Harbour surveyors, boatyards and cave teams need a close look at hulls, piers and flooded passages without sending a diver. They want a tethered underwater camera drone that one person can carry and launch by hand. It sends up a live 4K zoom picture and records 64 GB on board. It must look up at a keel and along a roof, so it has to move in every direction and hold any attitude through 360 degrees.

Dealers sell it and look after it. They must be able to change a damaged propeller or thruster without opening a dry compartment. Owners charge it without opening it. Thrust must stop when the operator presses stop, or when the tether is cut or unplugged.

Existing reels carry a 4.5 mm tether with an M12 x 1 six-pin plug, 62 mm long. Accessories sit on top, on two M4 screws 36 mm apart.

The maker assembles, machines and pressure-tests in its own shop. Its suppliers cover castings, sheet metal, plastics, rubber, composites, extrusions, springs, coatings, circuit boards and subsea connectors.

| Target | Value |
|---|---|
| Yearly volume | 1,000 |
| Depth in sea and fresh water | 100 m, IP68 for dry parts |
| Forward speed | 2.0 m/s |
| Size with tether plug | at most 580 x 450 x 170 mm |
| Mass in air | at most 8 kg |
| Trim in either water | within 100 g of neutral |
| Slow inspection per charge | at least 2 h |
| Pull on tether, or on the hand hold | 980 N |
| Side load at the plug's outer end | 300 N |
| Hand load, down, at the middle of any thruster housing | 250 N |
| Accessory | 1 kg, neutral in water; 10 N on its mount in air |
| Propeller guarding | out of reach of a 12 mm test finger |

## Design

## What the depth and the pulls ask for

At 100 m the sea presses with 1,025 x 9.81 x 100 = 1.0 MPa. The 980 N pull and the 250 N hand load are local, so each needs its own strong path into the dry housing. Everything else can be light and flooded.

## Eight jets for six motions

I assume 25 N from a small thruster at its rating. With eight running, the battery holds each to about 20 N. Both figures are estimates.

| Layout | Sideways | Up and down | Verdict |
|---|---|---|---|
| Four level at 45 degrees, two upright | 4 x 25 x 0.707 = 71 N | 50 N | two uprights cannot control both roll and pitch |
| Four level, four upright | 71 N | 100 N | half the thrusters idle in each direction |
| Eight skew: 45 degrees in plan, 34 degrees rise | 8 x 20 x 0.586 = 94 N | 8 x 20 x 0.559 = 89 N | chosen |

Two ducts cross like an X in each of four pods. Going ahead, the outer four run at half thrust to keep the hull level.

The skew costs speed. A duct's outlet is about 0.0021 m², so at 25 N its jet leaves at √(25 / (1,025 x 0.0021)) = 3.4 m/s, of which 2.0 m/s lies along the keel. The push dies away as the vehicle nears that speed, so drag stops it well short of 2.0 m/s. Level ducts would give 2.4 m/s, but no heave. I keep the attitude control, and so miss the target. Drag at 2.0 m/s is at least (2.0 / 1.4)² = 2.0 times what this drive can meet, so before release either the vehicle gets a stronger drive within the 8 kg and the size limit, or the buyer agrees to the lower speed. The model still lacks the stronger drive.

## One dry tube in a flooded fairing

| Housing | At 1 MPa | Verdict |
|---|---|---|
| Sealed moulded hull | a flat 100 mm wide needs 100 x √(1 / (2 x 20)) = 16 mm of wall at 20 MPa | too heavy |
| Two tubes, for battery and boards | four caps, eight main O-rings | more leak paths |
| One tube, 110 across | two caps, four main O-rings | chosen |

The 103 mm bore takes 78 mm wide boards above a tray and a 56 x 38 mm battery below it. As a long tube without help from its caps, a 3.5 mm wall buckles at 2 x 69,000 / 0.89 x (3.5/110)³ = 5.0 MPa. The camera looks through a flat glass on the front cap's snout.

## A metal path from pod to tether

Each pod hangs on a cast bracket, bolted to a 10 mm cradle on the housing's cap. A load of 250 N acts 111 mm outside the outer bolt, which makes 27.8 N m. The bracket's channel, 21.6 wide and about 14 high, has a section modulus of about 290 mm³ at the bolt's hole and sees 96 MPa, against about 185 at yield in the T6 temper. The model names A356 without a temper, so the casting's drawing must still call for T6. The pod's centre lies 29 mm to one side, and the twist brings the worst corner to an estimated 130 MPa. The pods' roots have at least 1.3 mm of play along the keel in the hull's windows, so the housing locates them.

The tether socket stands on a stem from the rear cap. The side load at the plug's end bends the stem's tapped head to 300 x 84 / 275 = 92 MPa, well under the yield of 6061-T6. The handle is bolted to a block on the same cap. Ribs every 10 degrees tie the two walls of its bow together.

## Propeller, motor and duct

All eight drives are alike, half of them left-handed, without gears or shaft seals.

| Per shaft | Needed | Given |
|---|---|---|
| Torque | 0.2 N m at 4,200 rpm | 0.2 rated, 0.28 peak |
| Power | 0.2 x 440 = 88 W at the shaft | 43 A x 21.6 V / 8 = 116 W electrical with all eight running; after losses enough for about 20 N each, not 25 |
| Thrust washer | 25 N / 51 mm² = 0.5 MPa at 1.4 m/s | water-wetted PPS bush; wear to be tested |
| Duct's fin | 35 N x 34 mm = 1.2 N m | boxed section, two M3 bolts |

The 59 mm propeller clears the bore by a little over 1 mm. The inlet grille's widest gap is 6.1 mm, and the outlet guard's gaps are under 6 mm.

## Pieces and processes

A thousand vehicles a year pay for moulds, but not for stamping dies. Sheet parts are therefore laser-cut.

| Pieces | Material | Process and what it asks |
|---|---|---|
| Lower hull, canopy, top panel, bezel, pod shells | PC-ABS | moulded; walls 2.3 to 2.8, drafted |
| Ducts | PP-GF30 | moulded; bore narrows from inlet to outlet, so its core draws out at the inlet |
| Propellers, handle | PA6-GF30 | moulded; hubs and bow cored |
| Grilles; grommets | PA6; TPU | moulded; sprung barbs; slit for the lead |
| Floats | rigid foam | moulded; drafted ends |
| Pod brackets | aluminium A356 | gravity die-cast; 2 degrees draft, milled seats |
| Cradles | aluminium 6061-T6 | laser-cut, drilled, tapped |
| Tube, handle block | aluminium 6061-T6 | sawn; tube bored at its ends |
| Caps, stem, lamp bodies, glass rings | aluminium 6061-T6 | turned, anodised |
| Tray, battery straps | aluminium 5052-H32 | laser-cut, bent |
| Bulkhead; ballast plates | acetal; stainless 316 | laser-cut |
| Circuit boards | FR4 | etched, reflowed |

## Power, heat and leads

Bought units include the motors, 4K camera, video module with 64 GB card, tether modem, subsea connectors and a 130 Wh lithium-ion pack. Full power lasts 130 / 930 h, about 8 minutes. Two hours allow 65 W, of which lamps and video take about 25 W.

The drivers' transistors lie on gap pads on the tray, whose upturned wings pass the heat to the tube. Stern motors plug into the rear cap. Bow leads run along the top of the tube to sockets whose leads enter the same cap. The surface unit sends a current through the stop button and down two of the tether's wires. Only this current holds the main switch on, so the button, a cut or a pulled plug opens it. A plain loop fed from the vehicle could stay closed through sea water. Charging uses the tether socket.

## Level in two waters

About 7 litres displaced weigh 175 g more in sea water than in fresh. Four 51 g ballast plates weigh 4 x 44.6 = 178 g under water, so they make up the difference. Five seats let them trim the pitch as well.

## Assembly and service

1. Build each thruster in its duct, bolt two to a bracket and close the pod.
2. Build the electronics on the rear cap and the camera on the front cap; close the tube and hold a vacuum on it.
3. Add cradles and floats, and lower the housing into the hull.
4. Push in the pods, bolt them down and plug them in; then fit handle, nose, deck and ballast.

A propeller comes out through its grille's opening on two screws. With the deck off, and at the stern the handle too, a pod unplugs and unbolts while the housing stays shut.

## Check against the brief

| Target | Verdict |
|---|---|
| 1,000 a year | tooling suits it: moulds and one casting die per hand, no stamping dies; the shop's hours for machining, assembly and pressure tests are still to be worked out |
| 100 m, IP68 | to be tested; tube wall good for 5.0 MPa |
| 2.0 m/s | missed: estimated 1.25 to 1.4 m/s |
| Every direction, any attitude | to be tested in a tank |
| Size | met: 515 x 405 x 146 mm |
| Mass | met on the estimate, 7.0 kg |
| Trim | to be tested; estimated 60 to 65 g light |
| 2 h per charge | to be tested |
| 980 N on tether or handle | to be tested; handle estimated at 75 MPa, against about 90 for soaked nylon |
| 300 N side load | stem 92 MPa; whole path to be tested |
| 250 N on a thruster housing | to be tested; 130 MPa estimated, 185 at yield |
| Accessory, 1 kg and 10 N | to be tested; 5 N on each M4 insert if centred |
| Test finger | met: 6.1 mm widest gap |
| 4K live, 64 GB | 64 GB met by the video module's card; live 4K not shown: before release, compare the modem's data rate over the reel's full length with the encoder's |
| Stop | to be tested |
| Service and charging with dry parts shut | service met; charging to be tested |
| Tether plug, M4 pair | M4 pair met, 36 mm apart; plug matches in thread, pins and length, but must pass a hole of about 17.8 mm in the tail: measure the reels' plugs, and widen the hole if they are thicker than the 16 mm drawn |

Weak spots that I accept: opening the housing means lifting it out of the hull, which is a workshop job. Buoyancy sits only an estimated 4.7 mm above the mass, so the vehicle rolls freely but hardly rights itself. Full power is a sprint.

design.py (build123d, millimetres) builds the pieces and their assembly, and ends with product, the parts list, where each made piece names the folder of its shop programs. Its other words: bodies: what moves as one, the first standing still; joins: how the copies of a body hold; joints: a tree, each at 0 in the pose drawn; cables: drawn only; order: each copy with the way it comes from, and how far; show: about six seconds of the product at work; in_place: wound, tied or threaded where it sits; yearly: how many are made in a year; spec: the ratings, loads, sizes and flows of such a product; drives: what moves each axis; tools: tool points with their payload; balances: it walks, flies, swims or balances. Part 1 of 3:

FILE: design.py
"""OceanEyes: a tethered underwater camera vehicle with eight vectored thrusters. x aft, y to starboard, z up."""

import math
from functools import cache
from itertools import accumulate

from build123d import *


UP, DOWN, AFT, FORE = (0, 0, 1), (0, 0, -1), (1, 0, 0), (-1, 0, 0)
SIDES = (-1, 1)
BASE = (Align.CENTER, Align.CENTER, Align.MIN)
TOP = (Align.CENTER, Align.CENTER, Align.MAX)
DRAFT = 0.7
SEAM = 0.3  # gap between two mouldings

# Hull: x, half width, keel, crown, fullness of the deck
HULL_ROWS = (
    (-240, 84, 36, 94, 2.15),
    (-160, 95, 11, 125, 2.35),
    (-80, 102, 2.5, 140.5, 2.55),
    (0, 106, 0, 145.5, 2.8),
    (80, 106.5, 1, 144.5, 3.05),
    (160, 103, 9, 138, 3.35),
    (240, 93, 32, 124, 3.65),
)
BELLY_FULLNESS, HULL_WIDEST, HULL_LEAN = 4.5, 72.5, 1.5
HULL_SPLIT = 73  # canopy and hull meet at the widest line
# Recess walls: z, nose, tail, half width, front arch, rear arch
RECESS_ROWS = (
    (-10, -198, 207, 50, -56, 20),
    (45, -205, 216, 70, -59, 36.5),
    (100, -212.5, 222, 82, -62.5, 53),
    (155, -219.5, 227.5, 92.5, -66, 69.5),
)
NOSE_FULLNESS, TAIL_FULLNESS, ARCH_FLARE, ARCH_RUN = 3.25, 2.85, 25, 9
HULL_WALL, DECK_WALL = 2.8, 2.5
SHELL_SCREW, LONG_SCREW, PANEL_SCREW, SCREW_HOLE, SCREW_WELL = (3.5, 16), (3.5, 25), (2.9, 9.5), 3.9, 7.6  # screws that form their own thread
POSTS = [(x, side * 85) for x in (-36, 12) for side in SIDES]  # canopy screws
POST_SEAT, POST_TOP = 96, {-36: 120, 12: 124}
TAIL_POSTS, TAIL_SEAT, TAIL_WELL = [(202, side * 16.5) for side in SIDES], 110, 6.2  # two screws from the belly hold the deck's tail down
NOSE_SCREWS, NOSE_SEAT, NOSE_PAD, NOSE_LUG = [(side * 20, 99.5) for side in SIDES], -209.5, -206, (2.2, 6.4, 7.5)  # and two through the bow hold its nose
DECK_HOLE = 3.5
LEDGES = [(x, side) for x in (-135, 125, 196) for side in SIDES]  # ribs under the canopy's edge
SADDLES = (-122, 124)  # ribs under the pressure tube
SIDE_SLOT_X, SIDE_SLOT_Z, SIDE_SLOT = -10, (46.5, 56), (21, 3)
DRAINS = [(side * (96 + 6 * k), 0) for side in SIDES for k in range(4)]
# Five seats under the centre of buoyancy take four plates in sea water and none or one in fresh; the choice of seats trims the pitch
BALLAST, BALLAST_CORNER, BALLAST_PITCH, BALLAST_Z = (31, 42, 5), 3, 32, 6
BALLAST_SEATS = [k * BALLAST_PITCH for k in range(-2, 3)]
BALLAST_FITTED, BALLAST_POCKET = [x for x in BALLAST_SEATS if x], (len(BALLAST_SEATS) * BALLAST_PITCH, BALLAST[1] + 0.8)

# Top panel: its starboard edge from the tip aft, the mount and the vent
PANEL_EDGE = ((-151.5, 0), (-149.5, 11), (-144, 20), (-134, 26.5), (-118, 29), (-87, 29.5), (-50, 30), (-12, 32), (35, 34.5), (75, 36), (96, 38.5), (113, 45), (128, 56), (141, 74), (149, 95))
LUG_POINTS, LUG_TOP, LUG_REACH = ((-95, 29.4, 90), (20, 33.7, 92), (121, 50.3, 126)), 128, 6.5  # x, y, outward direction
PAD_X, PAD, PAD_TOP, PAD_SLOPE, PAD_EDGE, PAD_BLEND = -50, (64, 28), 145.5, 42, 4, 6
MOUNT_PITCH, MOUNT_INSERT = 36, (5, 6)  # two M4 accessory threads
VENT_X, VENT_PITCH, VENT_SLOTS, VENT_SLANT, VENT_WIDTH, VENT_SLOT = 140, 4.2, 15, 57, 24, 1.5

# Pods. A row gives per cent of the girth ellipse every 30 degrees; a pod repeats after half a turn.
POD_X, POD_Y, POD_Z = 148, 149, 83
POD_ELLIPSE, POD_CROWN, POD_KEEL = (96, 57), 36, -66
POD_SPLIT = -33  # a seam round the girth lets both halves leave their moulds
POD_GIRTH = (101, 99, 99, 94, 100, 103)
POD_SHOULDER, POD_DECK = (99, 79, 72, 68, 81, 100), (60, 43, 36, 52, 84, 93)
POD_BILGE, POD_BOTTOM = (65, 71, 58, 61, 74, 62), (94, 96, 64, 46, 48, 69)
POD_VENT, POD_VENT_PITCH, POD_VENT_ROWS = 2.4, 6, ((-5.2, 5), (0, 6), (5.2, 5))
POD_WALL, POD_SCREW, LIP_HEIGHT, LIP_START = 2.3, (33, 37), 2, 56
ROOT_X, ROOT_WIDTH, ROOT_HEIGHT, ROOT_DEPTH, ROOT_END = 28.5, 28, 14, 4.9, 101
ROOT_FALL = 7  # degrees: the roof falls from the bracket's tall leg to its short one, and passes under lamp and handle
ROOT_PLAY = (1.3, 0.5)  # in the hull's window, along the keel and upright: the pods go by the housing, not by the hull
DUCT_SADDLE, DUCT_SADDLE_AT = (30, 1.4, 4), 42  # width, thickness and depth of the rib that a duct lies in

# Thrusters: the inlet's centre on the pod, then depths along the duct from the grille's face
INLET, DUCT_TOE, DUCT_RISE = (67, 16, 0), 45, 34
GRILLE_D, GRILLE_BORE, GRILLE_RIM, GRILLE_RINGS, GRILLE_BAR, GRILLE_SPOKES = 72, 62.4, 1.5, (24.5, 17, 9.5, 3.4), 1.4, 8
GRILLE_TURN = 11
GRILLE_SKIRT, GRILLE_DEPTH, GRILLE_BAR_DEPTH, GRILLE_CATCH = 65, 6.5, 3.8, GRILLE_RIM + POD_WALL - 0.15
BARBS, BARB, BARB_WIDTH, BARB_WINDOW, PRY_NOTCH = 4, 0.6, 6, (20, 1.7), (6, 2.5, 0.6)  # each barb stands on a band that a window frees to spring
DUCT_START, DUCT_PARTING, DUCT_END, DUCT_D, DUCT_BORE, OUTLET_GAP = 7.5, 31, 124, 65.8, 61.2, 0.5
HUB_D, HUB_START, HUB_FLOOR, VANES, GUARD_DEPTH = 28, 55, 3, 3, 5
HUB_VENT = (8, 8, 11.2)  # a notch in the hub's top lets its air out, so that the thrust washer starts wet: width, depth, and its floor from the axis
GUARD_RINGS = (19.3, 25)
FIN_END, FIN_FOOT, FIN_SHELF, FIN_TOP, FIN_WALL, FIN_RIB, FIN_LEDGE, FIN_BOLTS = 52, 18, 34, 53, 3.5, 2.6, 1.2, (7, 18)
BLADE_T = 4  # the bracket's blade between the two fins
FIN_FACE = (INLET[0] - INLET[1]) * math.sin(math.radians(DUCT_TOE)) - BLADE_T / 2
# Motor and propeller, with heights from the motor's foot
MOTOR_D, MOTOR_FOOT, MOTOR_BOLTS, STATOR_D, STATOR_Z, STACK, BELL_Z, BELL_TOP = 28, 5, (19, 16), 22, 10, 14, 9.7, 29.5
SHAFT_D, SLEEVE_D, BUSH_D, BUSH_L, BUSH_FLANGE, END_FLOAT = 4, 8, 5.5, 4, (9.5, 0.75), 0.1
THRUST_WASHER, SHAFT_FLAT = (9, 0.5), 0.3
LEAD_D, LEAD_Z, LEAD_ROOT = 4, 2.7, 10.5  # the lead is potted in the motor's foot, well behind the bell
LEAD_WINDOW, LEAD_WINDOW_Z, GROMMET_SEAT = 16, 7.3, DUCT_D / 2 - 0.2  # the lead's plug passes this window in the duct, and a slit grommet shuts it
STRUT_D, STRUT_BORE, STRUT_SLIT = 6.2, 3.7, 0.8  # the grommet's sleeve grips the lead and carries it across the jet
PROP_D, PROP_PITCH, PROP_BLADES, PROP_HUB, PROP_NOSE, PROP_BOLTS, PROP_SEAT, PROP_WALL = 59, 64, 3, 11.5, 16, 12.4, 3, 1.8
BLADE_ROWS = ((12.6, 13.5, 2.5), (17, 17, 2.3), (21.5, 19.5, 2), (26, 20, 1.7), (30, 17, 1.4))  # radius, chord, thickness

# Pod brackets and cradles
BRACKET_LEG, BRACKET_WIDTH, BRACKET_SLOT, BRACKET_FLOOR, BRACKET_UNDER = 18.2, 21.6, 11.4, 4.5, POD_SPLIT - 2.5
BRACKET_MIDDLE, BRACKET_PLAY = BRACKET_LEG + BRACKET_WIDTH / 2, 0.3  # the legs end so far under the root's roof
BRACKET_CHANNEL, BRACKET_END, BRACKET_KNEE, BRACKET_FILLET = 43, 128, 12, 1.5  # the channel runs from the pod's screw to the bolts
BRACKET_BOLTS, BRACKET_PEGS, PEG_D = (26.5, 38), (62, 90), 3
BRACKET_EAR, BRACKET_EAR_END = 7.5, 47  # the floor is thicker where the pod's shell is screwed to it
CAST_DRAFT, CAST_STOCK, BRACKET_SPOT = 2, 1.1, 9
BRACKET_SEAT, EAR_SEAT = (BRACKET_UNDER + thick - CAST_STOCK for thick in (BRACKET_FLOOR, BRACKET_EAR))  # spot faces for the bolts and for the pod top's boss
# The neck rises between the two ducts to the blade: its thickness on the inner duct's side, and its back and throat along the pod's diagonal and in z
NECK_SIDE, BLADE_TIP, BLADE_TOP, BLADE_STEP = 7.5, -7, 24, 1
NECK_BACK, NECK_THROAT = ((7, BLADE_TOP), (46, -23)), ((BLADE_TIP, -4), (28, BRACKET_UNDER - CAST_STOCK))
CRADLE_T, CRADLE_Z, CRADLE_END, CRADLE_WIDTH, CRADLE_CORNER = 10, POD_Z + BRACKET_UNDER, 190, 86, (11, 8.5)
CRADLE_BOLTS, CRADLE_BOLT_Z, CRADLE_HOLE = (-18, 18), CRADLE_Z - CRADLE_T / 2, 5.3
CRADLE_FOOT, FOOT_HOLE, FOOT_WASHER = {-1: (161, 34), 1: (180, 11.5)}, {-1: 6, 1: SCREW_HOLE}, (9, 0.8, 4.3)  # the stern feet locate the housing, and the bow feet float
CRADLE_FEET = [(end * x, side * y) for end, (x, y) in CRADLE_FOOT.items() for side in SIDES]

# Pressure housing
AXIS_Z, TUBE_D, TUBE_WALL, TUBE_L, SEAT_D, SEAT_L, LEAD_IN = 70, 110, 3.5, 284, 104, 23, 1.9
MOUTH_D, MOUTH_L, COLLAR_D, COLLAR_L = 105.4, 6.3, 105.2, 6  # the O-rings pass the screw holes untouched
CAP_FLANGE, CAP_PLATE, CAP_PLUG, CAP_HOLLOW, CAP_FIT, CAP_TAP = 4, 13, 21, 92, 0.14, 8  # every wet blind hole keeps 3.5 or more of metal to the dry side
CAP_X = TUBE_L / 2 + CAP_FLANGE
SEAL_CORD, GROOVE_D, GROOVE_W, GROOVES = 2.5, 100, 3.3, (12.6, 18.2)
CAP_SCREW_AT, CAP_SCREWS, CAP_SCREW_DEPTH = 7.7, (35, 145, 215, 325), 7
# Fittings in the caps: stud, its pitch, flats, and the diameter and height of what stands outside
SMALL_FITTING = dict(stud=8, pitch=1, flats=11, nose=8, height=12)  # M8 x 1 circular connector, or a penetrator
MOTOR_FITTING = dict(stud=10, pitch=1.5, flats=14, nose=12, height=13)  # M12 x 1 power connector
VALVE_FITTING = dict(stud=10, pitch=1.5, flats=16, nose=14, height=10)
SENSOR_FITTING, PORT_HEAD = SMALL_FITTING | {"height": 8}, 5
PLUG_SEAT, LEAD_GRIP = PORT_HEAD + 0.5, 4
MOTOR_PLUG, LAMP_PLUG = dict(d=15, flats=13, length=34), dict(d=10, flats=9, length=20)
STERN_PORTS, BOW_PORTS = ([(side * y, z) for y, z in rows for side in SIDES] for rows in (((27, 7), (25, 31)), ((7.5, 4), (7.5, 19))))  # in the rear cap
LAMP_PORTS, DEPTH_PORT, VALVE_PORT = [(side * 19, 35.5) for side in SIDES], (38, 0), (-38, 0)  # in the front cap
# The bow motors plug into sockets that lie in clips on top of the tube: the joint's x, its distance from the axis and its angles from upright
LINK_X, LINK_R, LINK_ANGLES, LINK_SOCKET, LINK_CLIP = 80, 63.2, (24, 8), (14, 27), (10, 1.2, 11)

# Tray and what it carries
TRAY_T, TRAY_R, TRAY_Z, TRAY_WIDTH, TRAY_FRONT, TRAY_NECK, TRAY_FLANGE, TRAY_DROP = 2, 2, 67, 88, -86, 118, 78, 49
TRAY_BOLTS, TRAY_BOLT_Z, TRAY_EAR = (-23, 0, 23), 56, 27.5  # a straight driver passes between the two ears at the front
WING_X, WING_SPAN, WING_TOP, WING_PAD = (-68, 108), 99.5, 77, 2  # upturned edges that pass the heat through gap pads to the tube
BULKHEAD_D, BULKHEAD_T, BULKHEAD_BOLTS, BULKHEAD_WINDOW = 102.4, 3, (-33, 33), (60, 26, 20)
BOARD, BOARD_CORNER, BOARD_HOLES, BOARD_X, BOARD_LIFT, DECK_LIFT = (58, 78, 1.6), 3, (50, 70), (-50, 16, 82), 4, 15
BRIDGE_X, SWITCH_X, GAP_PAD = 6, -8, (14, 62)  # the rows of motor bridges and of switching FETs, and the soft pads that cool them into the tray
SWITCH_PAD_SQUEEZE = 0.5  # the bridges' FETs sink into their pads; the switch's pad meets the bare board, and is thicker than its gap
BATTERY, BATTERY_X, BATTERY_R, SACHET, SACHET_X = (138, 56, 38), 10, 9.3, (30, 36, 8), 100
BATTERY_PLUG_X, BATTERY_PLUG_WINDOW = -73, (10, 20, 1.5)
STRAP_X, STRAP_T, STRAP_WIDTH, STRAP_BOLT_Y, STRAP_EAR = (-40, 49), 1, 14, 37, 43
CAMERA, CAMERA_BOLTS, CAMERA_FLANGE, LENS = (42, 42, 39), 51, 3, (31, 62)
SENSOR_BOARD, SENSOR_Z, SENSOR_HOLES = (46, 20, BOARD[2]), 35, [(side * 8, 3) for side in SIDES]  # above the camera, far from the motors' currents
PROBE, PROBE_R = (10, 4.5, 3), 48.7  # a leak probe on each cap's rim, at the bottom of the tube
FLOAT_X, FLOAT_Y, FLOAT_Z, FLOAT_GAP, FLOAT_NOTCH = (-109, 121), 26, (6, 146), 0.8, (8, 61, 124)  # rigid closed-cell foam
FLOAT_LANE = 37  # a float reaches under the tube to the ballast pocket, and stands back above it for the bow leads

# Where the leads meet the boards: across the aft edge of a driver, along the side edges and above the upper deck
MOTOR_PLUGS, SIDE_PLUGS, TOP_PLUG_X, TOP_PLUG_Y, NET_PLUG_Y = (9, 24), (-10, 0, 10), 23, 22.5, -15
MOTOR_PEG_X, MOTOR_PEG_D, MOTOR_TAIL = 24.3, 3, 7.5  # the peg of each motor's socket, and how far its plug stands out
FEED_PLUGS, FEED_PITCH, FEED_X, FEED_PLUG_L = (0, 17), 7.2, 1.7, 28.3  # XT60 on the power board: its pins, and the length of the mated pair
FEED_PADS, FEED_HOLE = {1: (-14, 2.2), -1: (-22, -2.2)}, 3  # plus and minus on a driver
SENSOR_PLUGS = {"nose": (0, -6), "leak": (15, -6), "depth": (-15, -6), "lamp": (17, 4)}

# Nose: camera window, lamps and bezel
SNOUT_D, SNOUT_BORE, SNOUT_L, SNOUT_THREAD, SNOUT_LAND, WINDOW_CORD = 44, 33, 53, 9, 37.5, 2
WINDOW_RING = dict(d=50, thread=SNOUT_D, grip=6.5, glass=5, lip=1.7, clear=35)
LAMP_Y, LAMP_Z, LOBE_D, LOBE_FRONT, LOBE_EDGE = 42, 84, 39, -206, 3
LAMP_D, LAMP_THREAD, LAMP_NECK, LAMP_BODY, LAMP_BORE, LAMP_DEPTH, LAMP_LAND, LAMP_CORD = 27, 23, 7.3, 8, 14.6, 8, 17, 1.5
LAMP_LEAD, LAMP_GLAND, GLAND_R, GLASS_SHIM, GLASS_PLAY = 3, 4.2, 5, 0.3, 1.4  # the lead comes up beside the LED
LED_BOARD, REFLECTOR, REFLECTOR_WALL = 1.6, (7.2, 13.2, 6.3), 0.6  # the mirror cone on the LED's board: throat, mouth and height
LAMP_PINS, LAMP_PIN = 13, (2.5, 3)  # holes for a pin spanner
LAMP_GROOVES, LAMP_GROOVE, LAMP_CORE = (2.8, 5.4), 1.5, 18  # cooling fins
CUSHION_CORD, CUSHION_GAP = 2, 1.5  # an O-ring behind the bezel lets each lamp's ring land on its glass
LAMP_RING = dict(d=LAMP_D, thread=LAMP_THREAD, grip=5, glass=3, lip=1, clear=16)
BEZEL_D, BEZEL_FRONT, BEZEL_WALL, CHIN_Z, CHIN_D = 60, -214, 2.3, 46, 36
HOOD_D, HOOD_MOUTH, HOOD_DEPTH = 38, 51, 7.7  # the funnel in front of the window
BEZEL_BACK = ((-197, 22), (-169, 66))  # its rear edge in plan, inside the hull
BEZEL_SCREWS, BEZEL_SEAT, BEZEL_TAP = [(side * 5.5, 41) for side in SIDES], -CRADLE_END, 9

# Tail: handle and tether
HANDLE_TIP, HANDLE_SPAN, HANDLE_BAND, HANDLE_Z, HANDLE_HEIGHT, HANDLE_EDGE = 263, 92, 9, 62.5, 14, 2
HANDLE_EYES, HANDLE_RIBS, HANDLE_SEAT = (151.5, 160.5), range(-90, 91, 10), HANDLE_Z + HANDLE_HEIGHT - HANDLE_EDGE
BLOCK, BLOCK_BOLTS = (20, 94, 10), (-16, 16)  # the bar that takes the handle's pull into the rear cap
BLOCK_Z = HANDLE_Z - BLOCK[2] / 2
HANDLE_Y = (HANDLE_SPAN - HANDLE_BAND) / 2  # the legs pass through slots in the tail, without a blend's feather edge
SOCKET_Z, SOCKET_THREAD, SOCKET_STUD, SOCKET_NOSE = 109, 12, 10, 7  # M12 x 1 circular connector
STEM_D, STEM_L, STEM_BORE, STEM_TAP = 16, 53.5, 6, 13.5  # takes the tether's pull and its wires into the rear cap
STEM_FLANGE, STEM_FOOT, STEM_BOLTS = 29, 5, 16  # four screws on a square hold its flange, so that it cannot turn
SPIGOT_D, SPIGOT_FIT, SPIGOT_LEAD_IN = 12, 0.1, 1.2  # its spigot is centred in a reamed bore, with two O-rings
STEM_RING, STEM_GROOVE_D, STEM_GROOVE_W, STEM_GROOVES = (9.5, 1.5), 9.6, 2.1, (3.5, 7.5)
STEM_PORT, SOCKET_SEAT = (0, SOCKET_Z - AXIS_Z), CAP_X + STEM_L
PLUG_START, PLUG_SLEEVE, PLUG_L, PLUG_PLAY, TETHER_D = 8.5, 16, 62, 0.8, 4.5
PLUG_COLLAR, PLUG_RING, PLUG_GROOVES = (19, 2), (16.8, 13), (36, 41)
TETHER = ((396, 72, -17), (511, 46, -5), (612, 55, 14), (700, 91, 30), (775, 149, 44))  # x, z, rise


def slope(degrees):
    return math.tan(math.radians(degrees))


def peg(at, d, length, way=UP, draft=DRAFT):
    """A round core pin or boss: d across at its start, and wider along its way by the draft."""
    plane = Plane(at, z_dir=way)
    return Solid.make_cone(d / 2, d / 2 + length * slope(draft), length, plane) if draft else Solid.make_cylinder(d / 2, length, plane)


def pilot(mouth, screw, depth, way):
    """The cored hole for a screw that forms its own thread: four fifths of its diameter at the mouth."""
    return peg(Vector(mouth) - Vector(way) * 0.5, 0.8 * screw[0], depth + 0.5, way, -0.5)


def bar(plane, width, height, length, radius=0, draft=DRAFT):
    """A rib, pad or slot: width by height on the plane, and wider along its normal by the draft."""
    ends = []
    for run in (0, length):
        more = run * slope(draft)
        face = Face.make_rect(width + 2 * more, height + 2 * more)
        face = face.fillet_2d(radius + more, face.vertices()) if radius else face
        ends.append(plane.offset(run) * face.outer_wire())
    return Solid.make_loft(ends, ruled=True)


def facing(at, way, across=AFT):
    return Plane(at, x_dir=across, z_dir=way)


def slab(low, high):
    return Solid.make_box(*(b - a for a, b in zip(low, high)), Plane(low))


def above(z):
    return slab((-300, -200, z), (300, 200, 200))


def inset(points, by):
    """The points of an anticlockwise outline, moved inward."""
    moved = []
    for before, point, after in zip([points[-1], *points], points, [*points[1:], points[0]]):
        back, on = point - before, after - point
        along = (back.normalized() * on.length + on.normalized() * back.length).normalized()
        moved.append(point + Vector(-along.Y, along.X) * by)
    return moved


def chords(points):
    return [0, *accumulate((b - a).length for a, b in zip(points, points[1:]))]


# ---------------------------------------------------------------- hull


def hull_arc(x, half, high, fullness):
    """The deck or the belly across the hull at x, leaning in from the widest line."""
    lean = slope(HULL_LEAN) * abs(high)
    points = []
    for k in range(25):
        c, s = math.cos(k * math.pi / 24), math.sin(k * math.pi / 24)
        reach = (abs(c) ** fullness + abs(s) ** fullness) ** (-1 / fullness)
        points.append(Vector(x, (half - lean * s * reach) * c * reach, HULL_WIDEST + high * s * reach))
    ways = [Vector(0, -lean, way * high) * (math.pi / 24) for way in (1, -1)]
    return Edge.make_spline(points, ways, parameters=list(range(25)), scale=False)


@cache
def hull_skin(under=0):
    """Deck, waist and belly as one body, so far under the outside."""
    return Solid.make_loft([
        Wire([hull_arc(x, half - under, crown - under - HULL_WIDEST, fullness), hull_arc(x, half - under, keel + under - HULL_WIDEST, BELLY_FULLNESS)])
        for x, half, keel, crown, fullness in HULL_ROWS])


def recess_plan(z, nose, tail, half, front_arch, rear_arch):
    """The hull's plan at one height: round nose and tail, flaring out into the arches."""
    def quarter(tip, arch, fullness):
        way, points = math.copysign(1, tip), []
        for k in range(13):
            c, s = math.cos(k * math.pi / 40), math.sin(k * math.pi / 40)
            reach = (c ** fullness + s ** fullness) ** (-1 / fullness)
            points.append(Vector(tip * c * reach, half * s * reach, z))
        last = abs(points[-1].X - arch)
        for off in (last * 0.75 + 7, last * 0.5 + 14, last * 0.25 + 21, 28, 19, 12, 7, 3, 0, -3, -6, -8.5, -11):
            x = arch + way * off
            points.append(Vector(x, half * (1 - abs(x / tip) ** fullness) ** (1 / fullness) + ARCH_FLARE * math.exp(-off / ARCH_RUN), z))
        return points

    aft, fore = quarter(tail, rear_arch, TAIL_FULLNESS), quarter(nose, front_arch, NOSE_FULLNESS)
    waist = Vector((front_arch + rear_arch) / 2, half + 125, z)
    port = [Vector(p.X, -p.Y, z) for p in (*fore[1:], waist, *aft[:0:-1])]
    return [waist, *fore[::-1], *port, *aft]


@cache
def recess_skin(under=0):
    """The drafted walls of nose, tail and the four pod recesses, so far under the outside."""
    plans = [recess_plan(*row) for row in RECESS_ROWS]
    steps = chords([*plans[2], plans[2][0]])
    return Solid.make_loft([Wire([Edge.make_spline(inset(plan, under), periodic=True, parameters=steps)]) for plan in plans])


def wall_y(x, z):
    """Half the hull's width in a recess, near the rim."""
    low, high = RECESS_ROWS[2:]
    _, nose, tail, half, *_ = (a + (b - a) * (z - low[0]) / (high[0] - low[0]) for a, b in zip(low, high))
    tip, fullness = (tail, TAIL_FULLNESS) if x > 0 else (nose, NOSE_FULLNESS)
    return half * (1 - (x / tip) ** fullness) ** (1 / fullness)


def root_section(y, under=0, roof=True, keel=True, wider=0):
    """The outline of a pod's root across y, in the pod's frame."""
    half, lean = ROOT_WIDTH / 2 - under + wider, slope(2)
    top, bottom = (ROOT_HEIGHT - under) * roof, (ROOT_DEPTH - under) * keel
    eaves = [(way * (half - top * lean), top - way * (half - top * lean) * slope(ROOT_FALL)) for way in (1, -1)]
    corners = [(half, 0), *eaves * roof, (-half, 0), *[(bottom * lean - half, -bottom), (half - bottom * lean, -bottom)] * keel]
    face = Face(Wire.make_polygon([(ROOT_X + x, y, POD_SPLIT + z) for x, z in corners]))
    for height, front, back in ((top, 4, 3.5), (-bottom, 3, 3)):
        for way, radius in ((-1, front), (1, back)) if height else ():
            corner = face.vertices().sort_by_distance((ROOT_X + way * half, y, POD_SPLIT + height))[0]
            face = face.fillet_2d(radius - under, [corner])
    return face.outer_wire()


@cache
def hull_room():
    """The inside of the lower hull, open upward, with its wells, bosses and ribs standing in it."""
    with BuildPart() as room:
        add(hull_skin(HULL_WALL))
        add(above(HULL_SPLIT))
        add(recess_skin(HULL_WALL), mode=Mode.INTERSECT)
        add([peg((x, y, POST_SEAT), 11.6, 100, DOWN) for x, y in POSTS], mode=Mode.SUBTRACT)
        add([peg((x, y, TAIL_SEAT), TAIL_WELL + 4, 100, DOWN) + bar(facing((x + 9, y, 48), DOWN), 14, 1.6, 35) for x, y in TAIL_POSTS], mode=Mode.SUBTRACT)
        # pads for the lugs under the canopy's nose
        add([bar(facing((NOSE_PAD - 4 - 12 * slope(DRAFT), y, z + 12), DOWN), 8, NOSE_LUG[1], 26) & hull_skin(DECK_WALL) for y, z in NOSE_SCREWS], mode=Mode.SUBTRACT)
        # bosses for the cradles
        add([peg((x, y, CRADLE_Z - CRADLE_T), 7.6, 40, DOWN) - pilot((x, y, CRADLE_Z - CRADLE_T), LONG_SCREW, 16.5, DOWN) for x, y in CRADLE_FEET], mode=Mode.SUBTRACT)
        # saddles for the pressure tube
        tube = peg((-CAP_X, 0, AXIS_Z), TUBE_D + 0.4, 2 * CAP_X, AFT, 0)
        add([bar(facing((x, 0, 36), DOWN), 1.5, 170, 40) - tube for x in SADDLES], mode=Mode.SUBTRACT)
        # ledges for the canopy
        ledges = [bar(facing((x, side * (wall_y(x, 118) + 1), 135), DOWN), 1.4, 20, 60, draft=0.5) for x, side in LEDGES]
        add([ledge & hull_skin(DECK_WALL) for ledge in ledges], mode=Mode.SUBTRACT)
        # floor of the ballast pocket with its bosses
        add(bar(facing((0, 0, BALLAST_Z + 2.4), DOWN), *(size + 4.6 for size in BALLAST_POCKET), 10, BALLAST_CORNER + 2.3, 2), mode=Mode.SUBTRACT)
        add([peg((x, 0, BALLAST_Z + 8.5), 7.6, 8, DOWN) for x in BALLAST_SEATS], mode=Mode.SUBTRACT)
    return room.part.solid()


def hull_pockets():
    """What is formed from below: screw wells, drains and the ballast pocket."""
    wells = [peg((x, y, POST_SEAT - 2.5), SCREW_WELL, 100, DOWN) + peg((x, y, POST_SEAT + 1), SCREW_HOLE, 4, DOWN) for x, y in POSTS]
    wells += [peg((x, y, TAIL_SEAT - 2.5), TAIL_WELL, 100, DOWN) + peg((x, y, TAIL_SEAT), DECK_HOLE, 3, DOWN) for x, y in TAIL_POSTS]
    drains = [bar(facing((x, y, 10), DOWN), 3, 36, 14, 1.4, 1.5) for x, y in DRAINS]
    pocket = bar(facing((0, 0, BALLAST_Z), DOWN), *BALLAST_POCKET, 8, BALLAST_CORNER, 2)
    wells += [peg((x, y, CRADLE_Z - CRADLE_T - 18.5), 3.8, 15, DOWN) for x, y in CRADLE_FEET]
    return [*wells, *drains, pocket.fuse(*(peg((x, 0, BALLAST_Z + 6.8), 4, 8, DOWN, 0) for x in BALLAST_SEATS))]


def hull_windows():
    """The openings in the upright walls, by the way that their slides draw out."""
    windows, (along, upright) = {}, ROOT_PLAY
    for side, name in ((-1, "-Y"), (1, "+Y")):
        root = Solid.make_loft([root_section(y, -upright - (ROOT_END + 11 - y) * slope(0.5), wider=along - upright) for y in (ROOT_END + 11, -20)], ruled=True)
        windows[name] = [pod_place(end, side) * handed(root, end * side < 0) for end in SIDES]
        windows[name] += [bar(facing((SIDE_SLOT_X, side * 98, z), (0, side, 0)), *SIDE_SLOT, 70, 1.4, 1) for z in SIDE_SLOT_Z]
    lobes = [peg((-165, y, z), d + 2 * SEAM - 0.3, 115, FORE, 0.5) for y, z, d, _ in bezel_lobes()]
    windows["-X"] = [lobes[0].fuse(*lobes[1:]) - behind_bezel(1)]
    windows["-X"] += [peg((NOSE_SEAT, y, z), TAIL_WELL, 70, FORE, 0.5) + peg((NOSE_PAD + 0.1, y, z), DECK_HOLE, 5, FORE, 0.5) for y, z in NOSE_SCREWS]
    socket = peg((SOCKET_SEAT + PLUG_START, 0, SOCKET_Z), STEM_D + 2 * PLUG_PLAY, 60, AFT, 0.5)
    slots = [bar(facing((190.5, side * HANDLE_Y, HANDLE_Z + HANDLE_HEIGHT / 2), AFT, UP), HANDLE_HEIGHT + 2 * SEAM, HANDLE_BAND + 2 * SEAM, 90, 0.5) for side in SIDES]
    windows["+X"] = [socket, *slots]
    return windows


def make_lower_hull():
    with BuildPart() as hull:
        add(hull_skin())
        add(recess_skin(), mode=Mode.INTERSECT)
        add(hull_room(), mode=Mode.SUBTRACT)
        add(hull_pockets(), mode=Mode.SUBTRACT)
        for windows in hull_windows().values():
            add(windows, mode=Mode.SUBTRACT)
    return hull.part


def panel_prism(under=0):
    """The top panel's outline, drafted, from under the deck to above it; it takes in the whole tail."""
    edge = [Vector(x, y) for x, y in PANEL_EDGE]
    points = [*edge[::-1], *(Vector(p.X, -p.Y) for p in edge[1:])]
    corners = [Vector(255, -100), Vector(255, 100)]
    ends = []
    for z in (106, 156):
        moved = [p + Vector(0, 0, z) for p in inset([*points, *corners], under + (140 - z) * slope(1))]
        ends.append(Wire([Edge.make_spline(moved[:-2], parameters=chords(points)), *Wire.make_polygon([*moved[-3:], moved[0]], close=False).edges()]))
    return Solid.make_loft(ends, ruled=True)


def lug_planes():
    """For each lug under the panel: its screw's axis on the lug's top, with x toward the canopy."""
    planes = []
    for x, y, angle in LUG_POINTS:
        for side in SIDES:
            out = Vector(math.cos(math.radians(angle)), side * math.sin(math.radians(angle)))
            planes.append(Plane(Vector(x, side * y, LUG_TOP) - out * LUG_REACH, x_dir=out, z_dir=UP))
    return planes


@cache
def deck_outline():
    """Inside the lower hull's rim and above its waist."""
    return (recess_skin(HULL_WALL + SEAM) & above(HULL_SPLIT)).solid()


def nose_pilots():
    return [peg((NOSE_PAD - 0.5, y, z), 0.8 * PANEL_SCREW[0], NOSE_LUG[2] + 1, AFT, 0.5) for y, z in NOSE_SCREWS]


def nose_lug(y, z):
    """A tab under the canopy's nose, with a screw boss on its back."""
    thick, width, length = NOSE_LUG
    tab = bar(facing((NOSE_PAD + (thick + width * slope(DRAFT)) / 2, y, z - width / 2), UP), thick, width, 16)
    return tab + peg((NOSE_PAD + 1, y, z), width - 0.3, length - 1, AFT, -DRAFT)


def canopy_room():
    with BuildPart() as room:
        add(hull_skin(DECK_WALL))
        add([peg((x, y, POST_SEAT), 7, 45) - pilot((x, y, POST_SEAT), SHELL_SCREW, POST_TOP[x] - POST_SEAT, UP) for x, y in POSTS], mode=Mode.SUBTRACT)
        add([bar(lug.shift_origin(lug.from_local_coords((2.2, 0))).offset(-2.4), 13, 9, 22, 1) for lug in lug_planes()], mode=Mode.SUBTRACT)
        add([nose_lug(*screw) for screw in NOSE_SCREWS], mode=Mode.SUBTRACT)
        add(nose_pilots())
    return room.part.solid()


def canopy_opening():
    """The opening for the top panel, down to the lugs, with their screw holes."""
    with BuildPart() as opening:
        add(panel_prism())
        add([bar(facing(lug.from_local_coords((3, 0)), DOWN, lug.x_dir), 17, 12, 25, draft=3) for lug in lug_planes()], mode=Mode.SUBTRACT)
        add([peg(lug.origin - Vector(0, 0, 3), 3.3, 4) for lug in lug_planes()])
    return opening.part.solid()


def make_canopy():
    with BuildPart() as canopy:
        add(hull_skin())
        add(deck_outline(), mode=Mode.INTERSECT)
        add(canopy_room(), mode=Mode.SUBTRACT)
        add(canopy_opening(), mode=Mode.SUBTRACT)
    return canopy.part


def mount_pad(under=0):
    length, width = PAD
    side = under * math.cos(math.radians(PAD_SLOPE)) - under * math.sin(math.radians(PAD_SLOPE))
    return bar(facing((PAD_X, 0, PAD_TOP - under), DOWN), length - 2 * side, width - 2 * side, 11, width / 2 - side - 0.5, PAD_SLOPE)


@cache
def panel_skin():
    """The deck with the mount's pad, rounded at its edge and blended at its foot."""
    with BuildPart() as skin:
        add(mount_pad())
        fillet(skin.edges().group_by(Axis.Z)[-1], PAD_EDGE)
        add(hull_skin())
        fillet(skin.faces().filter_by(lambda face: bool(face.inner_wires()))[0].inner_wires()[0].edges(), PAD_BLEND)
    return skin.part


def mount_points():
    return [(PAD_X + side * MOUNT_PITCH / 2, 0, PAD_TOP) for side in SIDES]


def panel_room():
    with BuildPart() as room:
        add(hull_skin(DECK_WALL))
        add(mount_pad(DECK_WALL))
        add([peg(lug.origin, 6, 20) for lug in lug_planes()], mode=Mode.SUBTRACT)
        add([pilot(lug.origin, PANEL_SCREW, depth, UP) for lug, depth in zip(lug_planes(), (8, 8, 15, 15, 9.6, 9.6))])
        add([peg((x, y, TAIL_SEAT), 6, 22) - pilot((x, y, TAIL_SEAT), PANEL_SCREW, 17, UP) for x, y in TAIL_POSTS], mode=Mode.SUBTRACT)
        add([peg((x, y, z - 9.5), 9.4, 12) for x, y, z in mount_points()], mode=Mode.SUBTRACT)
    return room.part.solid()


def panel_holes():
    """The slanted slots of the vent, which shorten toward its ends, and the two seats for the mount's inserts."""
    across = Vector(math.cos(math.radians(VENT_SLANT)), -math.sin(math.radians(VENT_SLANT)))
    slots = []
    for k in range(VENT_SLOTS):
        off = k - (VENT_SLOTS - 1) / 2
        length = VENT_WIDTH / math.sin(math.radians(VENT_SLANT)) * math.sqrt(1 - (off / (VENT_SLOTS / 2)) ** 4)
        slots.append(bar(facing((VENT_X + off * VENT_PITCH, 0, 131), UP, across), length, VENT_SLOT - 0.15, 14, 0.5))
    d, length = MOUNT_INSERT
    return [*slots, *(peg((x, y, z - length - 1.5), d, length + 3, UP, 0) for x, y, z in mount_points())]


def make_top_panel():
    with BuildPart() as panel:
        add(panel_skin())
        add(panel_prism(SEAM) & deck_outline(), mode=Mode.INTERSECT)
        add(panel_room(), mode=Mode.SUBTRACT)
        add(panel_holes(), mode=Mode.SUBTRACT)
    return panel.part


# ---------------------------------------------------------------- pods


def handed(shape, right):
    """Pods are drawn right-handed (port stern, starboard bow); the other two are their mirror image."""
    return shape if right else shape.mirror(Plane.XZ)


def pod_place(end, side):
    """end: -1 bow, 1 stern; side: -1 port, 1 starboard."""
    return Location((end * POD_X, side * POD_Y, POD_Z), (0, 0, 0 if end > 0 else 180))


def duct_plane(which=1, right=True):
    """A grille's face on its pod, z out of the inlet and y upward. which: 1 the outer duct, -1 the inner."""
    toe, rise, hand = math.radians(DUCT_TOE), math.radians(DUCT_RISE), 1 if right else -1
    out = Vector(which * math.cos(toe) * math.cos(rise), which * hand * math.sin(toe) * math.cos(rise), math.sin(rise))
    return Plane((which * INLET[0], which * hand * INLET[1], INLET[2]), x_dir=Vector(UP).cross(out), z_dir=out)


def round_pod(row, angle):
    """A row's value in any direction, as a share of one."""
    return sum(v * (1 + 2 * math.cos(2 * a) + 2 * math.cos(4 * a) + math.cos(6 * a)) for k, v in enumerate(row) for a in [angle - k * math.pi / 6]) / 600


def pod_ring(t, top, under=0):
    """A level outline of the pod's upper or lower half; t runs from 0 at the girth to 1 at crown or keel."""
    height = (POD_CROWN if top else POD_KEEL) - POD_SPLIT
    near, far = (POD_SHOULDER, POD_DECK) if top else (POD_BILGE, POD_BOTTOM)
    share = [math.comb(4, k) * t ** k * (1 - t) ** (4 - k) for k in range(5)]
    z = POD_SPLIT + (height - math.copysign(under, height)) * (0.35 * share[1] + 0.75 * share[2] + share[3] + share[4])
    points = []
    for k in range(36):
        a = math.radians(10 * k + 20)
        r = round_pod(POD_GIRTH, a) * (share[0] + share[1] * (1 - abs(height) / 3000)) + share[2] * round_pod(near, a) + share[3] * round_pod(far, a)
        points.append(Vector((POD_ELLIPSE[0] - under) * r * math.cos(a), (POD_ELLIPSE[1] - under) * r * math.sin(a), z))
    return Wire([Edge.make_spline(points, periodic=True, parameters=list(range(37)))])


@cache
def pod_skin(top, under=0):
    """Half a pod's body, so far under the outside; the upper half has a flat for each grille."""
    skin = Solid.make_loft([pod_ring(0.97 * k / 12, top, under) for k in range(13)])
    if top:
        skin = skin.cut(*(peg(face.from_local_coords((0, 0, -GRILLE_RIM - under)), 110, 30, face.z_dir, 0) for face in map(duct_plane, SIDES))).solid()
    return skin


def pod_lip(top, inner, outer, height, start):
    """The two stretches of lip that locate the halves, between two depths under the outside."""
    ring = Solid.extrude(Face(pod_ring(0, top, outer)), (0, 0, height))
    if inner:
        ring = ring - Solid.extrude(Face(pod_ring(0, top, inner)), (0, 0, height))
    stretch = ring & slab((start, -70, POD_SPLIT - 1), (100, 58 - start, POD_SPLIT + 5))
    return [stretch, stretch.rotate(Axis.Z, 180)]


def pod_root(top, under=0):
    """The faired root that reaches from the pod into the hull."""
    root = Solid.make_loft([root_section(y, under, top, not top) for y in (42 - under, ROOT_END + 3)], ruled=True)
    return root - bar(facing((ROOT_X, ROOT_END, POD_SPLIT), (0, 1, slope(2) if top else -slope(2))), 60, 60, 9, draft=0)


def duct_cone(more=0):
    """The outside of a duct from its parting to the outlet, in its own frame."""
    return peg((0, 0, -DUCT_PARTING), DUCT_D + 2 * more, DUCT_END - DUCT_PARTING, DOWN, -DRAFT)


def pod_outlets():
    return [duct_plane(which) * (duct_cone(OUTLET_GAP) & slab((-40, -40, -DUCT_END), (40, 40, -50))) for which in SIDES]


def pod_inlets():
    return [peg(face.from_local_coords((0, 0, -5)), GRILLE_SKIRT + SEAM, 5, face.z_dir, 0) for face in map(duct_plane, SIDES)]


def pod_vents():
    return [peg(((k - (count - 1) / 2) * POD_VENT_PITCH, y, POD_CROWN - 5), POD_VENT, 7, UP, 1) for y, count in POD_VENT_ROWS for k in range(count)]


def pod_screws():
    """Where the two screws stand, and the height of the seat in the pod bottom; the bracket lies on the first."""
    x, y = POD_SCREW
    return [(x, y, BRACKET_UNDER), (-x, -y, POD_SPLIT)]


def pod_wells():
    return [peg((x, y, z - 2.2), SCREW_WELL - 0.4, 32, DOWN) + peg((x, y, z + 1), SCREW_HOLE, 4, DOWN) for x, y, z in pod_screws()]


def duct_saddles():
    """A rib under each duct, which lies in it until its fin is bolted."""
    width, thick, depth = DUCT_SADDLE
    return [bar(facing(face.from_local_coords((0, depth - DUCT_D / 2, -DUCT_SADDLE_AT)), DOWN, face.x_dir), width, thick, 25, draft=0.5) - face * duct_cone(0.1) for face in map(duct_plane, SIDES)]


@cache
def pod_outside(top):
    with BuildPart() as outside:
        add(pod_skin(top))
        add(pod_root(top))
    return outside.part.solid()


@cache
def pod_room(top):
    with BuildPart() as room:
        add(pod_skin(top, POD_WALL))
        add(pod_root(top, POD_WALL))
        if top:
            add(pod_lip(top, 0, 1.1, LIP_HEIGHT + 0.2, LIP_START - 0.5))
            add([peg((x, y, foot), 7, 45, UP, 0.5) - peg((x, y, POD_SPLIT + 9), SCREW_HOLE, 10, DOWN) - pilot((x, y, POD_SPLIT + 9), LONG_SCREW, 26.5, UP)
                 for (x, y, _), foot in zip(pod_screws(), (EAR_SEAT, POD_SPLIT))], mode=Mode.SUBTRACT)
        else:
            add([peg(seat, 10.6, 32, DOWN) for seat in pod_screws()], mode=Mode.SUBTRACT)
            add([peg((BRACKET_MIDDLE, y, POD_SPLIT - 0.3), PEG_D - 0.1, 3, DOWN) for y in BRACKET_PEGS], mode=Mode.SUBTRACT)
            add(duct_saddles(), mode=Mode.SUBTRACT)
    return room.part


def bottom_lips():
    return pod_lip(False, POD_WALL - 0.08, 1.25, LIP_HEIGHT, LIP_START)


@cache
def make_pod_top():
    with BuildPart() as shell:
        add(pod_outside(True))
        add(pod_room(True), mode=Mode.SUBTRACT)
        add(pod_inlets() + pod_outlets(), mode=Mode.SUBTRACT)
        add(pod_vents(), mode=Mode.SUBTRACT)
    return shell.part


@cache
def make_pod_bottom():
    with BuildPart() as shell:
        add(pod_outside(False))
        add(pod_room(False), mode=Mode.SUBTRACT)
        add(bottom_lips())
        add(pod_outlets() + pod_wells(), mode=Mode.SUBTRACT)
    return shell.part


def make_pod_top_left():
    with BuildPart() as shell:
        add(make_pod_top())
        mirror(about=Plane.XZ, mode=Mode.REPLACE)
    return shell.part


def make_pod_bottom_left():
    with BuildPart() as shell:
        add(make_pod_bottom())
        mirror(about=Plane.XZ, mode=Mode.REPLACE)
    return shell.part


# ---------------------------------------------------------------- thrusters


@cache
def pod_round_duct():
    """The pod's body as a duct sees it."""
    return duct_plane().location.inverse() * pod_skin(True).fuse(pod_skin(False))


def fin_bolts():
    """Height and depth on a duct's fin of the two bolts, which stand on the pod's upright axis."""
    return [tuple(duct_plane().to_local_coords(Vector(0, 0, z)))[1:] for z in FIN_BOLTS]


def duct_fin():
    """The lug that is bolted to the bracket. Its foot and a shelf under the bolts make a box with the duct's wall, and a gusset shuts the box."""
    inner, outer, top = FIN_FACE - FIN_WALL, FIN_FACE + FIN_LEDGE, DUCT_D / 2 - 1
    with BuildPart() as fin:
        with BuildSketch(Plane.XY.offset(-DUCT_PARTING)):
            Polygon((25.5, FIN_FOOT), (outer, FIN_FOOT), (outer, FIN_TOP), (inner, FIN_TOP), (inner, FIN_SHELF), (11.5, 29.5), (16, 27.5),
                    (inner, FIN_SHELF - FIN_RIB), (inner, FIN_FOOT + FIN_RIB), (23.5, FIN_FOOT + FIN_RIB), align=None)
        extrude(amount=DUCT_PARTING - FIN_END, taper=0.5)
        with BuildSketch(Plane.XY.offset(-DUCT_PARTING)):
            Polygon((23, FIN_FOOT + 1.5), (inner + 1, FIN_FOOT + 1.5), (inner + 1, FIN_TOP - 1), (inner - 3, FIN_TOP - 1), (0, top), (12, 28), align=None)
        extrude(amount=-FIN_RIB)
    return fin.part


def hub_vent():
    width, depth, floor = HUB_VENT
    return bar(facing((0, floor + width / 2, -HUB_START), DOWN), width, width, depth, 1, -3)


@cache
def duct_outside():
    with BuildPart() as outside:
        add(duct_cone() & pod_round_duct())
        add(peg((0, 0, -DUCT_PARTING), DUCT_D, DUCT_PARTING - DUCT_START, UP, -DRAFT))
        add(duct_fin())
    return outside.part


@cache
def duct_passage():
    """The water's way through a duct: the bore less motor hub, vanes and the outlet guard, which follows the pod's skin."""
    run = DUCT_END + 2 - HUB_START
    hub = facing((0, 0, -HUB_START), DOWN)
    rings = [peg(hub.origin, 2 * r + 1, run, DOWN) - peg(hub.origin, 2 * r - 1, run, DOWN, -DRAFT) for r in GUARD_RINGS]
    spokes = [bar(facing((0, 23, -HUB_START), DOWN), 1.1, 20, run).rotate(Axis.Z, 360 * k / VANES) for k in range(VANES)]
    with BuildPart() as passage:
        add(peg((0, 0, -DUCT_PARTING), DUCT_BORE, DUCT_END + 1 - DUCT_PARTING, DOWN, -DRAFT))
        add(peg((0, 0, -DUCT_PARTING), DUCT_BORE, DUCT_PARTING, UP, 0.8))
        add(peg(hub.origin, HUB_D, run, DOWN), mode=Mode.SUBTRACT)
        add([bar(facing((0, -23, -HUB_START), DOWN), 1.6, 20, run).rotate(Axis.Z, 360 * k / VANES) for k in range(VANES)], mode=Mode.SUBTRACT)
        add(rings[0].fuse(*rings[1:], *spokes) - pod_round_duct().translate((0, 0, GUARD_DEPTH)), mode=Mode.SUBTRACT)
        add(hub_vent())
    return passage.part


def motor_bolts():
    """The standard M3 cross, 16 x 19, of a 22 mm stator's foot."""
    across, along = MOTOR_BOLTS
    return [point for side in SIDES for point in ((side * across / 2, 0), (0, side * along / 2))]

def hub_hollow():
    """The back of the motor hub, open to the outlet, with the holes through its floor."""
    floor = -HUB_START - HUB_FLOOR
    holes = [peg((x, y, -HUB_START), 3.3, HUB_FLOOR + 1, DOWN, 0) for x, y in motor_bolts()]
    return peg((0, 0, floor), HUB_D - 3, DUCT_END - HUB_START, DOWN).fuse(peg((0, 0, -HUB_START), BUSH_FLANGE[0] + 0.3, HUB_FLOOR + 1, DOWN, 0), *holes)


def duct_slides():
    """The fin's flat with its bolt holes, under the ledge that rests on the bracket's blade, and the window for the motor's lead."""
    flat = slab((FIN_FACE, FIN_FOOT - 1, -FIN_END - 1), (70, FIN_TOP + 1, -DUCT_PARTING))
    flat -= slab((FIN_FACE, 0, -FIN_END), (FIN_FACE + FIN_LEDGE, FIN_TOP + 1, 0)) & duct_plane().location.inverse() * above(BLADE_TOP + 0.05)
    return {"+X": flat.fuse(*(peg((FIN_FACE - 4, y, z), 3.3, 6, AFT, 0) for y, z in fin_bolts())), "+Y": peg((0, 28.5, LEAD_WINDOW_Z - HUB_START), LEAD_WINDOW, 45, (0, 1, 0), 0)}


@cache
def make_duct():
    with BuildPart() as duct:
        add(duct_outside())
        add(duct_passage(), mode=Mode.SUBTRACT)
        add(hub_hollow(), mode=Mode.SUBTRACT)
        add(list(duct_slides().values()), mode=Mode.SUBTRACT)
    return duct.part


def make_duct_left():
    with BuildPart() as duct:
        add(make_duct())
        mirror(about=Plane.YZ, mode=Mode.REPLACE)
    return duct.part


def grommet_outside():
    """z = 0 is the duct's outside, and x points to the inlet. The sleeve ends at the motor's foot."""
    hole, wall = LEAD_WINDOW / 2, 3.6
    with BuildPart() as outside:
        add(turned([(0, 1.2), (hole + 1.5, 1.2), (hole + 1.5, 0), (hole, 0), (hole, -wall), (hole + 0.6, -wall), (hole - 0.5, -wall - 1), (0, -wall - 1)]))
        add(peg((LEAD_Z - LEAD_WINDOW_Z, 0, MOTOR_D / 2 - 0.3 - GROMMET_SEAT), STRUT_D, GROMMET_SEAT - MOTOR_D / 2, UP))
    return outside.part


def grommet_bore():
    """The way for the lead, and the slit that it goes in by; the slit faces away from the bell."""
    x = LEAD_Z - LEAD_WINDOW_Z
    return peg((x, 0, 2), STRUT_BORE, GROMMET_SEAT, DOWN, 0) + slab((-LEAD_WINDOW, -STRUT_SLIT / 2, 2 - GROMMET_SEAT), (x, STRUT_SLIT / 2, 2))


def make_grommet():
    with BuildPart() as grommet:
        add(grommet_outside())
        add(grommet_bore(), mode=Mode.SUBTRACT)
    return grommet.part


def round_grille(shape):
    return [shape.rotate(Axis.Z, 360 * k / BARBS) for k in range(BARBS)]


def grille_window():
    """What frees the band under a barb, and the notch above it that takes a screwdriver's blade."""
    (width, height), (notch, reach, depth), rim = BARB_WINDOW, PRY_NOTCH, GRILLE_D / 2
    return slab((28, -width / 2, -GRILLE_RIM - height), (rim + 1, width / 2, -GRILLE_RIM)) + slab((rim - reach, -notch / 2, -GRILLE_RIM), (rim + 1, notch / 2, depth - GRILLE_RIM))


def grille_barb():
    """It leads in at 23 degrees and lets go at 45."""
    bore, skirt, catch = GRILLE_BORE / 2, GRILLE_SKIRT / 2, -GRILLE_CATCH
    ring = turned([(bore + 0.5, catch), (skirt, catch), (skirt + BARB, catch - BARB), (skirt + BARB, catch - 1), (skirt - 0.2, -GRILLE_DEPTH), (bore + 0.5, -GRILLE_DEPTH)])
    return ring & slab((0, -BARB_WIDTH / 2, -GRILLE_DEPTH), (GRILLE_D, BARB_WIDTH / 2, 0))


def make_grille():
    rim, bore, skirt, catch = GRILLE_D / 2, GRILLE_BORE / 2, GRILLE_SKIRT / 2, -GRILLE_CATCH
    with BuildPart() as grille:
        with BuildSketch(Plane.XZ):
            Polygon((bore - 0.1, 0), (bore, -GRILLE_DEPTH), (skirt - 0.2, -GRILLE_DEPTH), (skirt, catch), (skirt, -GRILLE_RIM), (rim, -GRILLE_RIM), (rim, -0.5), (rim - 0.5, 0), align=None)
        revolve(axis=Axis.Z)
        add(round_grille(grille_barb()))
        add(round_grille(grille_window()), mode=Mode.SUBTRACT)
        add([peg((0, 0, 0), 2 * r + GRILLE_BAR, GRILLE_BAR_DEPTH, DOWN, -DRAFT) - peg((0, 0, 0), 2 * r - GRILLE_BAR, GRILLE_BAR_DEPTH, DOWN) for r in GRILLE_RINGS])
        with PolarLocations((bore + GRILLE_RINGS[-1]) / 2, GRILLE_SPOKES, 180 / GRILLE_SPOKES):
            add(bar(facing((0, 0, 0), DOWN), bore - GRILLE_RINGS[-1] + 0.6, GRILLE_BAR, GRILLE_BAR_DEPTH, draft=-DRAFT))
    return grille.part


def blade_planes():
    """A plane across the blade at each radius, with x along the chord."""
    rises = [math.atan(PROP_PITCH / (2 * math.pi * r)) for r, _, _ in BLADE_ROWS]
    return [Plane((r, 0, PROP_HUB / 2), x_dir=(0, math.cos(a), math.sin(a)), z_dir=AFT) for (r, _, _), a in zip(BLADE_ROWS, rises)]


def round_hub(shape):
    return [shape.rotate(Axis.Z, 90 + 360 * k / PROP_BLADES) for k in range(PROP_BLADES)]


def blades():
    sections = [plane * Wire([Edge.make_spline([(chord / 2 * math.cos(a), thick / 2 * math.sin(a) * (1.25 - 0.25 * math.sin(a) ** 2)) for a in (math.pi * (k + 4) / 8 for k in range(16))], periodic=True, parameters=list(range(17)))])
                for plane, (_, chord, thick) in zip(blade_planes(), BLADE_ROWS)]
    return round_hub(Solid.make_loft(sections) & peg((0, 0, 0), PROP_D, PROP_HUB, UP, 0))


def blade_shadows():
    """What lies between each blade's chords and the hub's back; the hub is drafted the other way there."""
    sections = []
    for plane, (r, chord, _) in zip(blade_planes(), BLADE_ROWS):
        lead, trail = (plane.from_local_coords((way * (chord / 2 + 0.5), 0)) for way in (1, -1))
        sections.append(Wire.make_polygon([lead, trail, (r, trail.Y - 0.1, 0), (r, lead.Y + 0.6, 0)]))
    return round_hub(Solid.make_loft(sections))


def hub_outside(under=0):
    r = MOTOR_D / 2 - under
    with BuildPart() as hub:
        with BuildSketch(Plane.XZ):
            with BuildLine():
                side = Polyline((0, PROP_NOSE - under), (0, 0), (r, 0), (r - PROP_HUB * slope(DRAFT), PROP_HUB - under / 2))
                Bezier(side @ 1, (r - 0.3, PROP_NOSE - 1.2 - under), (r / 2, PROP_NOSE - under), side @ 0)
            make_face()
        revolve(axis=Axis.Z)
    return hub.part


def hub_under_blades():
    return peg((0, 0, 0), MOTOR_D + 0.2, PROP_HUB)


def hub_room():
    """The inside of the propeller's hub, less its two screw bosses."""
    with BuildPart() as room:
        add(hub_outside(PROP_WALL))
        add([peg((side * PROP_BOLTS / 2, 0, 0), 7.8, PROP_NOSE) for side in SIDES], mode=Mode.SUBTRACT)
    return room.part


def hub_wells():
    return [peg((side * PROP_BOLTS / 2, 0, PROP_SEAT), 5, PROP_NOSE) + peg((side * PROP_BOLTS / 2, 0, 0), 2.7, PROP_SEAT + 1, UP, 0) for side in SIDES]


@cache
def make_propeller():
    with BuildPart() as propeller:
        add(hub_outside())
        add([shadow & hub_under_blades() for shadow in blade_shadows()])
        add(blades())
        add(hub_room(), mode=Mode.SUBTRACT)
        add(hub_wells(), mode=Mode.SUBTRACT)
    return propeller.part


def make_propeller_left():
    with BuildPart() as propeller:
        add(make_propeller())
        mirror(about=Plane.YZ, mode=Mode.REPLACE)
    return propeller.part


# ---------------------------------------------------------------- brackets, cradles, handle, bezel


def corner(plane, radius, thick, length, angle=90):
    """A bend of sheet: about the plane's normal, from its x onward."""
    with BuildPart() as bend:
        with BuildSketch(Plane(plane.origin, x_dir=plane.x_dir, z_dir=-plane.y_dir)):
            with Locations((radius, 0)):
                Rectangle(thick, length, align=Align.MIN)
        revolve(axis=Axis(plane.origin, plane.z_dir), revolution_arc=angle)
    return bend.part


def blade_plane():
    """Midway between a pod's ducts: x along the pod's diagonal, y up, z toward the outer duct."""
    toe = math.radians(DUCT_TOE)
    return Plane((0, 0, 0), x_dir=(math.cos(toe), math.sin(toe), 0), z_dir=(math.sin(toe), -math.cos(toe), 0))


def across_blade(outline, start=-120, end=60):
    """An outline along the pod's diagonal and in z, drawn out across the blade."""
    plane = blade_plane().offset(start)
    return Solid.extrude(plane * Face(Wire.make_polygon(outline)), plane.z_dir * (end - start))


def bracket_plan():
    """The casting's outline at its foot: the arm, its mitre, the neck and the knee."""
    outer, far = BLADE_T / 2 + CAST_STOCK + (BLADE_TOP - BRACKET_UNDER) * slope(CAST_DRAFT), BRACKET_LEG + BRACKET_WIDTH
    tips = [tuple(blade_plane().from_local_coords((BLADE_TIP - 1, 0, side)))[:2] for side in (outer, -NECK_SIDE)]
    mitre, knee = ((x, y0 + (x - x0) * slope(DUCT_TOE)) for x, (x0, y0) in zip((far, BRACKET_LEG), tips))
    return [tips[0], mitre, (far, BRACKET_END), (BRACKET_LEG, BRACKET_END), knee, tips[1]]


def under_bracket():
    """All that lies under the casting's foot and throat."""
    (tip, lip), (heel, foot) = NECK_THROAT
    return across_blade([(tip - 50, lip), (tip - 1, lip), (heel, foot), (160, foot), (160, foot - 30), (tip - 50, foot - 30)])


def cast_pocket(outline, floor):
    """A drafted hollow with a rounded foot, over a floor so thick."""
    with BuildPart() as pocket:
        with BuildSketch(Plane.XY.offset(BRACKET_UNDER + floor)) as plan:
            Polygon(*outline, align=None)
            fillet(plan.vertices(), 2 * BRACKET_FILLET)
        extrude(amount=40, taper=-CAST_DRAFT)
        fillet(pocket.edges().group_by(Axis.Z)[0], BRACKET_FILLET)
    return pocket.part


@cache
def bracket_casting():
    """A channel that fills the pod's root; its tall leg turns into the neck."""
    plan, foot = bracket_plan(), BRACKET_UNDER - CAST_STOCK
    roof = Plane((ROOT_X, 0, POD_SPLIT + ROOT_HEIGHT - POD_WALL - BRACKET_PLAY), x_dir=(1, 0, -slope(ROOT_FALL)), z_dir=(slope(ROOT_FALL), 0, 1))
    (near, far), end = (BRACKET_MIDDLE + side * BRACKET_SLOT / 2 for side in SIDES), BRACKET_END + 9
    rise = (BRACKET_EAR - BRACKET_FLOOR) * slope(CAST_DRAFT)
    pockets = [cast_pocket([(near, BRACKET_EAR_END), (far, BRACKET_EAR_END), (far, end), (near, end)], BRACKET_FLOOR),
               cast_pocket([(near - rise, 0), (2 * far, 0), (2 * far, BRACKET_CHANNEL), (far + rise, BRACKET_CHANNEL), (far + rise, end), (near - rise, end)], BRACKET_EAR)]
    with BuildPart() as casting:
        with BuildSketch(Plane.XY.offset(foot)) as outline:
            Polygon(*plan, align=None)
            fillet(outline.vertices().sort_by_distance((*plan[-2], 0))[0], BRACKET_KNEE)
        extrude(amount=BLADE_TOP - foot, taper=CAST_DRAFT)
        add(bar(roof, 200, 300, 60, draft=0) & across_blade([*NECK_BACK, (160, NECK_BACK[1][1]), (160, BLADE_TOP)]), mode=Mode.SUBTRACT)
        add([*pockets, under_bracket()], mode=Mode.SUBTRACT)
    return casting.part


def blade_step():
    """Two points, along the diagonal and in z, of the step that stands clear of the inner duct's fin."""
    inner = duct_plane(-1)
    return [tuple(blade_plane().to_local_coords(inner.from_local_coords((0, y, -FIN_END - BLADE_STEP))))[:2] for y in (FIN_FOOT, FIN_TOP + 12)]


def bracket_holes():
    """For the pod's screw, the two M5 bolts and the pod's two pegs."""
    return [(*POD_SCREW, SCREW_HOLE), *((BRACKET_MIDDLE, POD_Y - y, 5.3) for y in BRACKET_BOLTS), *((BRACKET_MIDDLE, y, PEG_D + 0.2) for y in BRACKET_PEGS)]


def bracket_seats():
    return [(x, y, z) for (x, y, _), z in zip(bracket_holes(), (EAR_SEAT, BRACKET_SEAT, BRACKET_SEAT))]
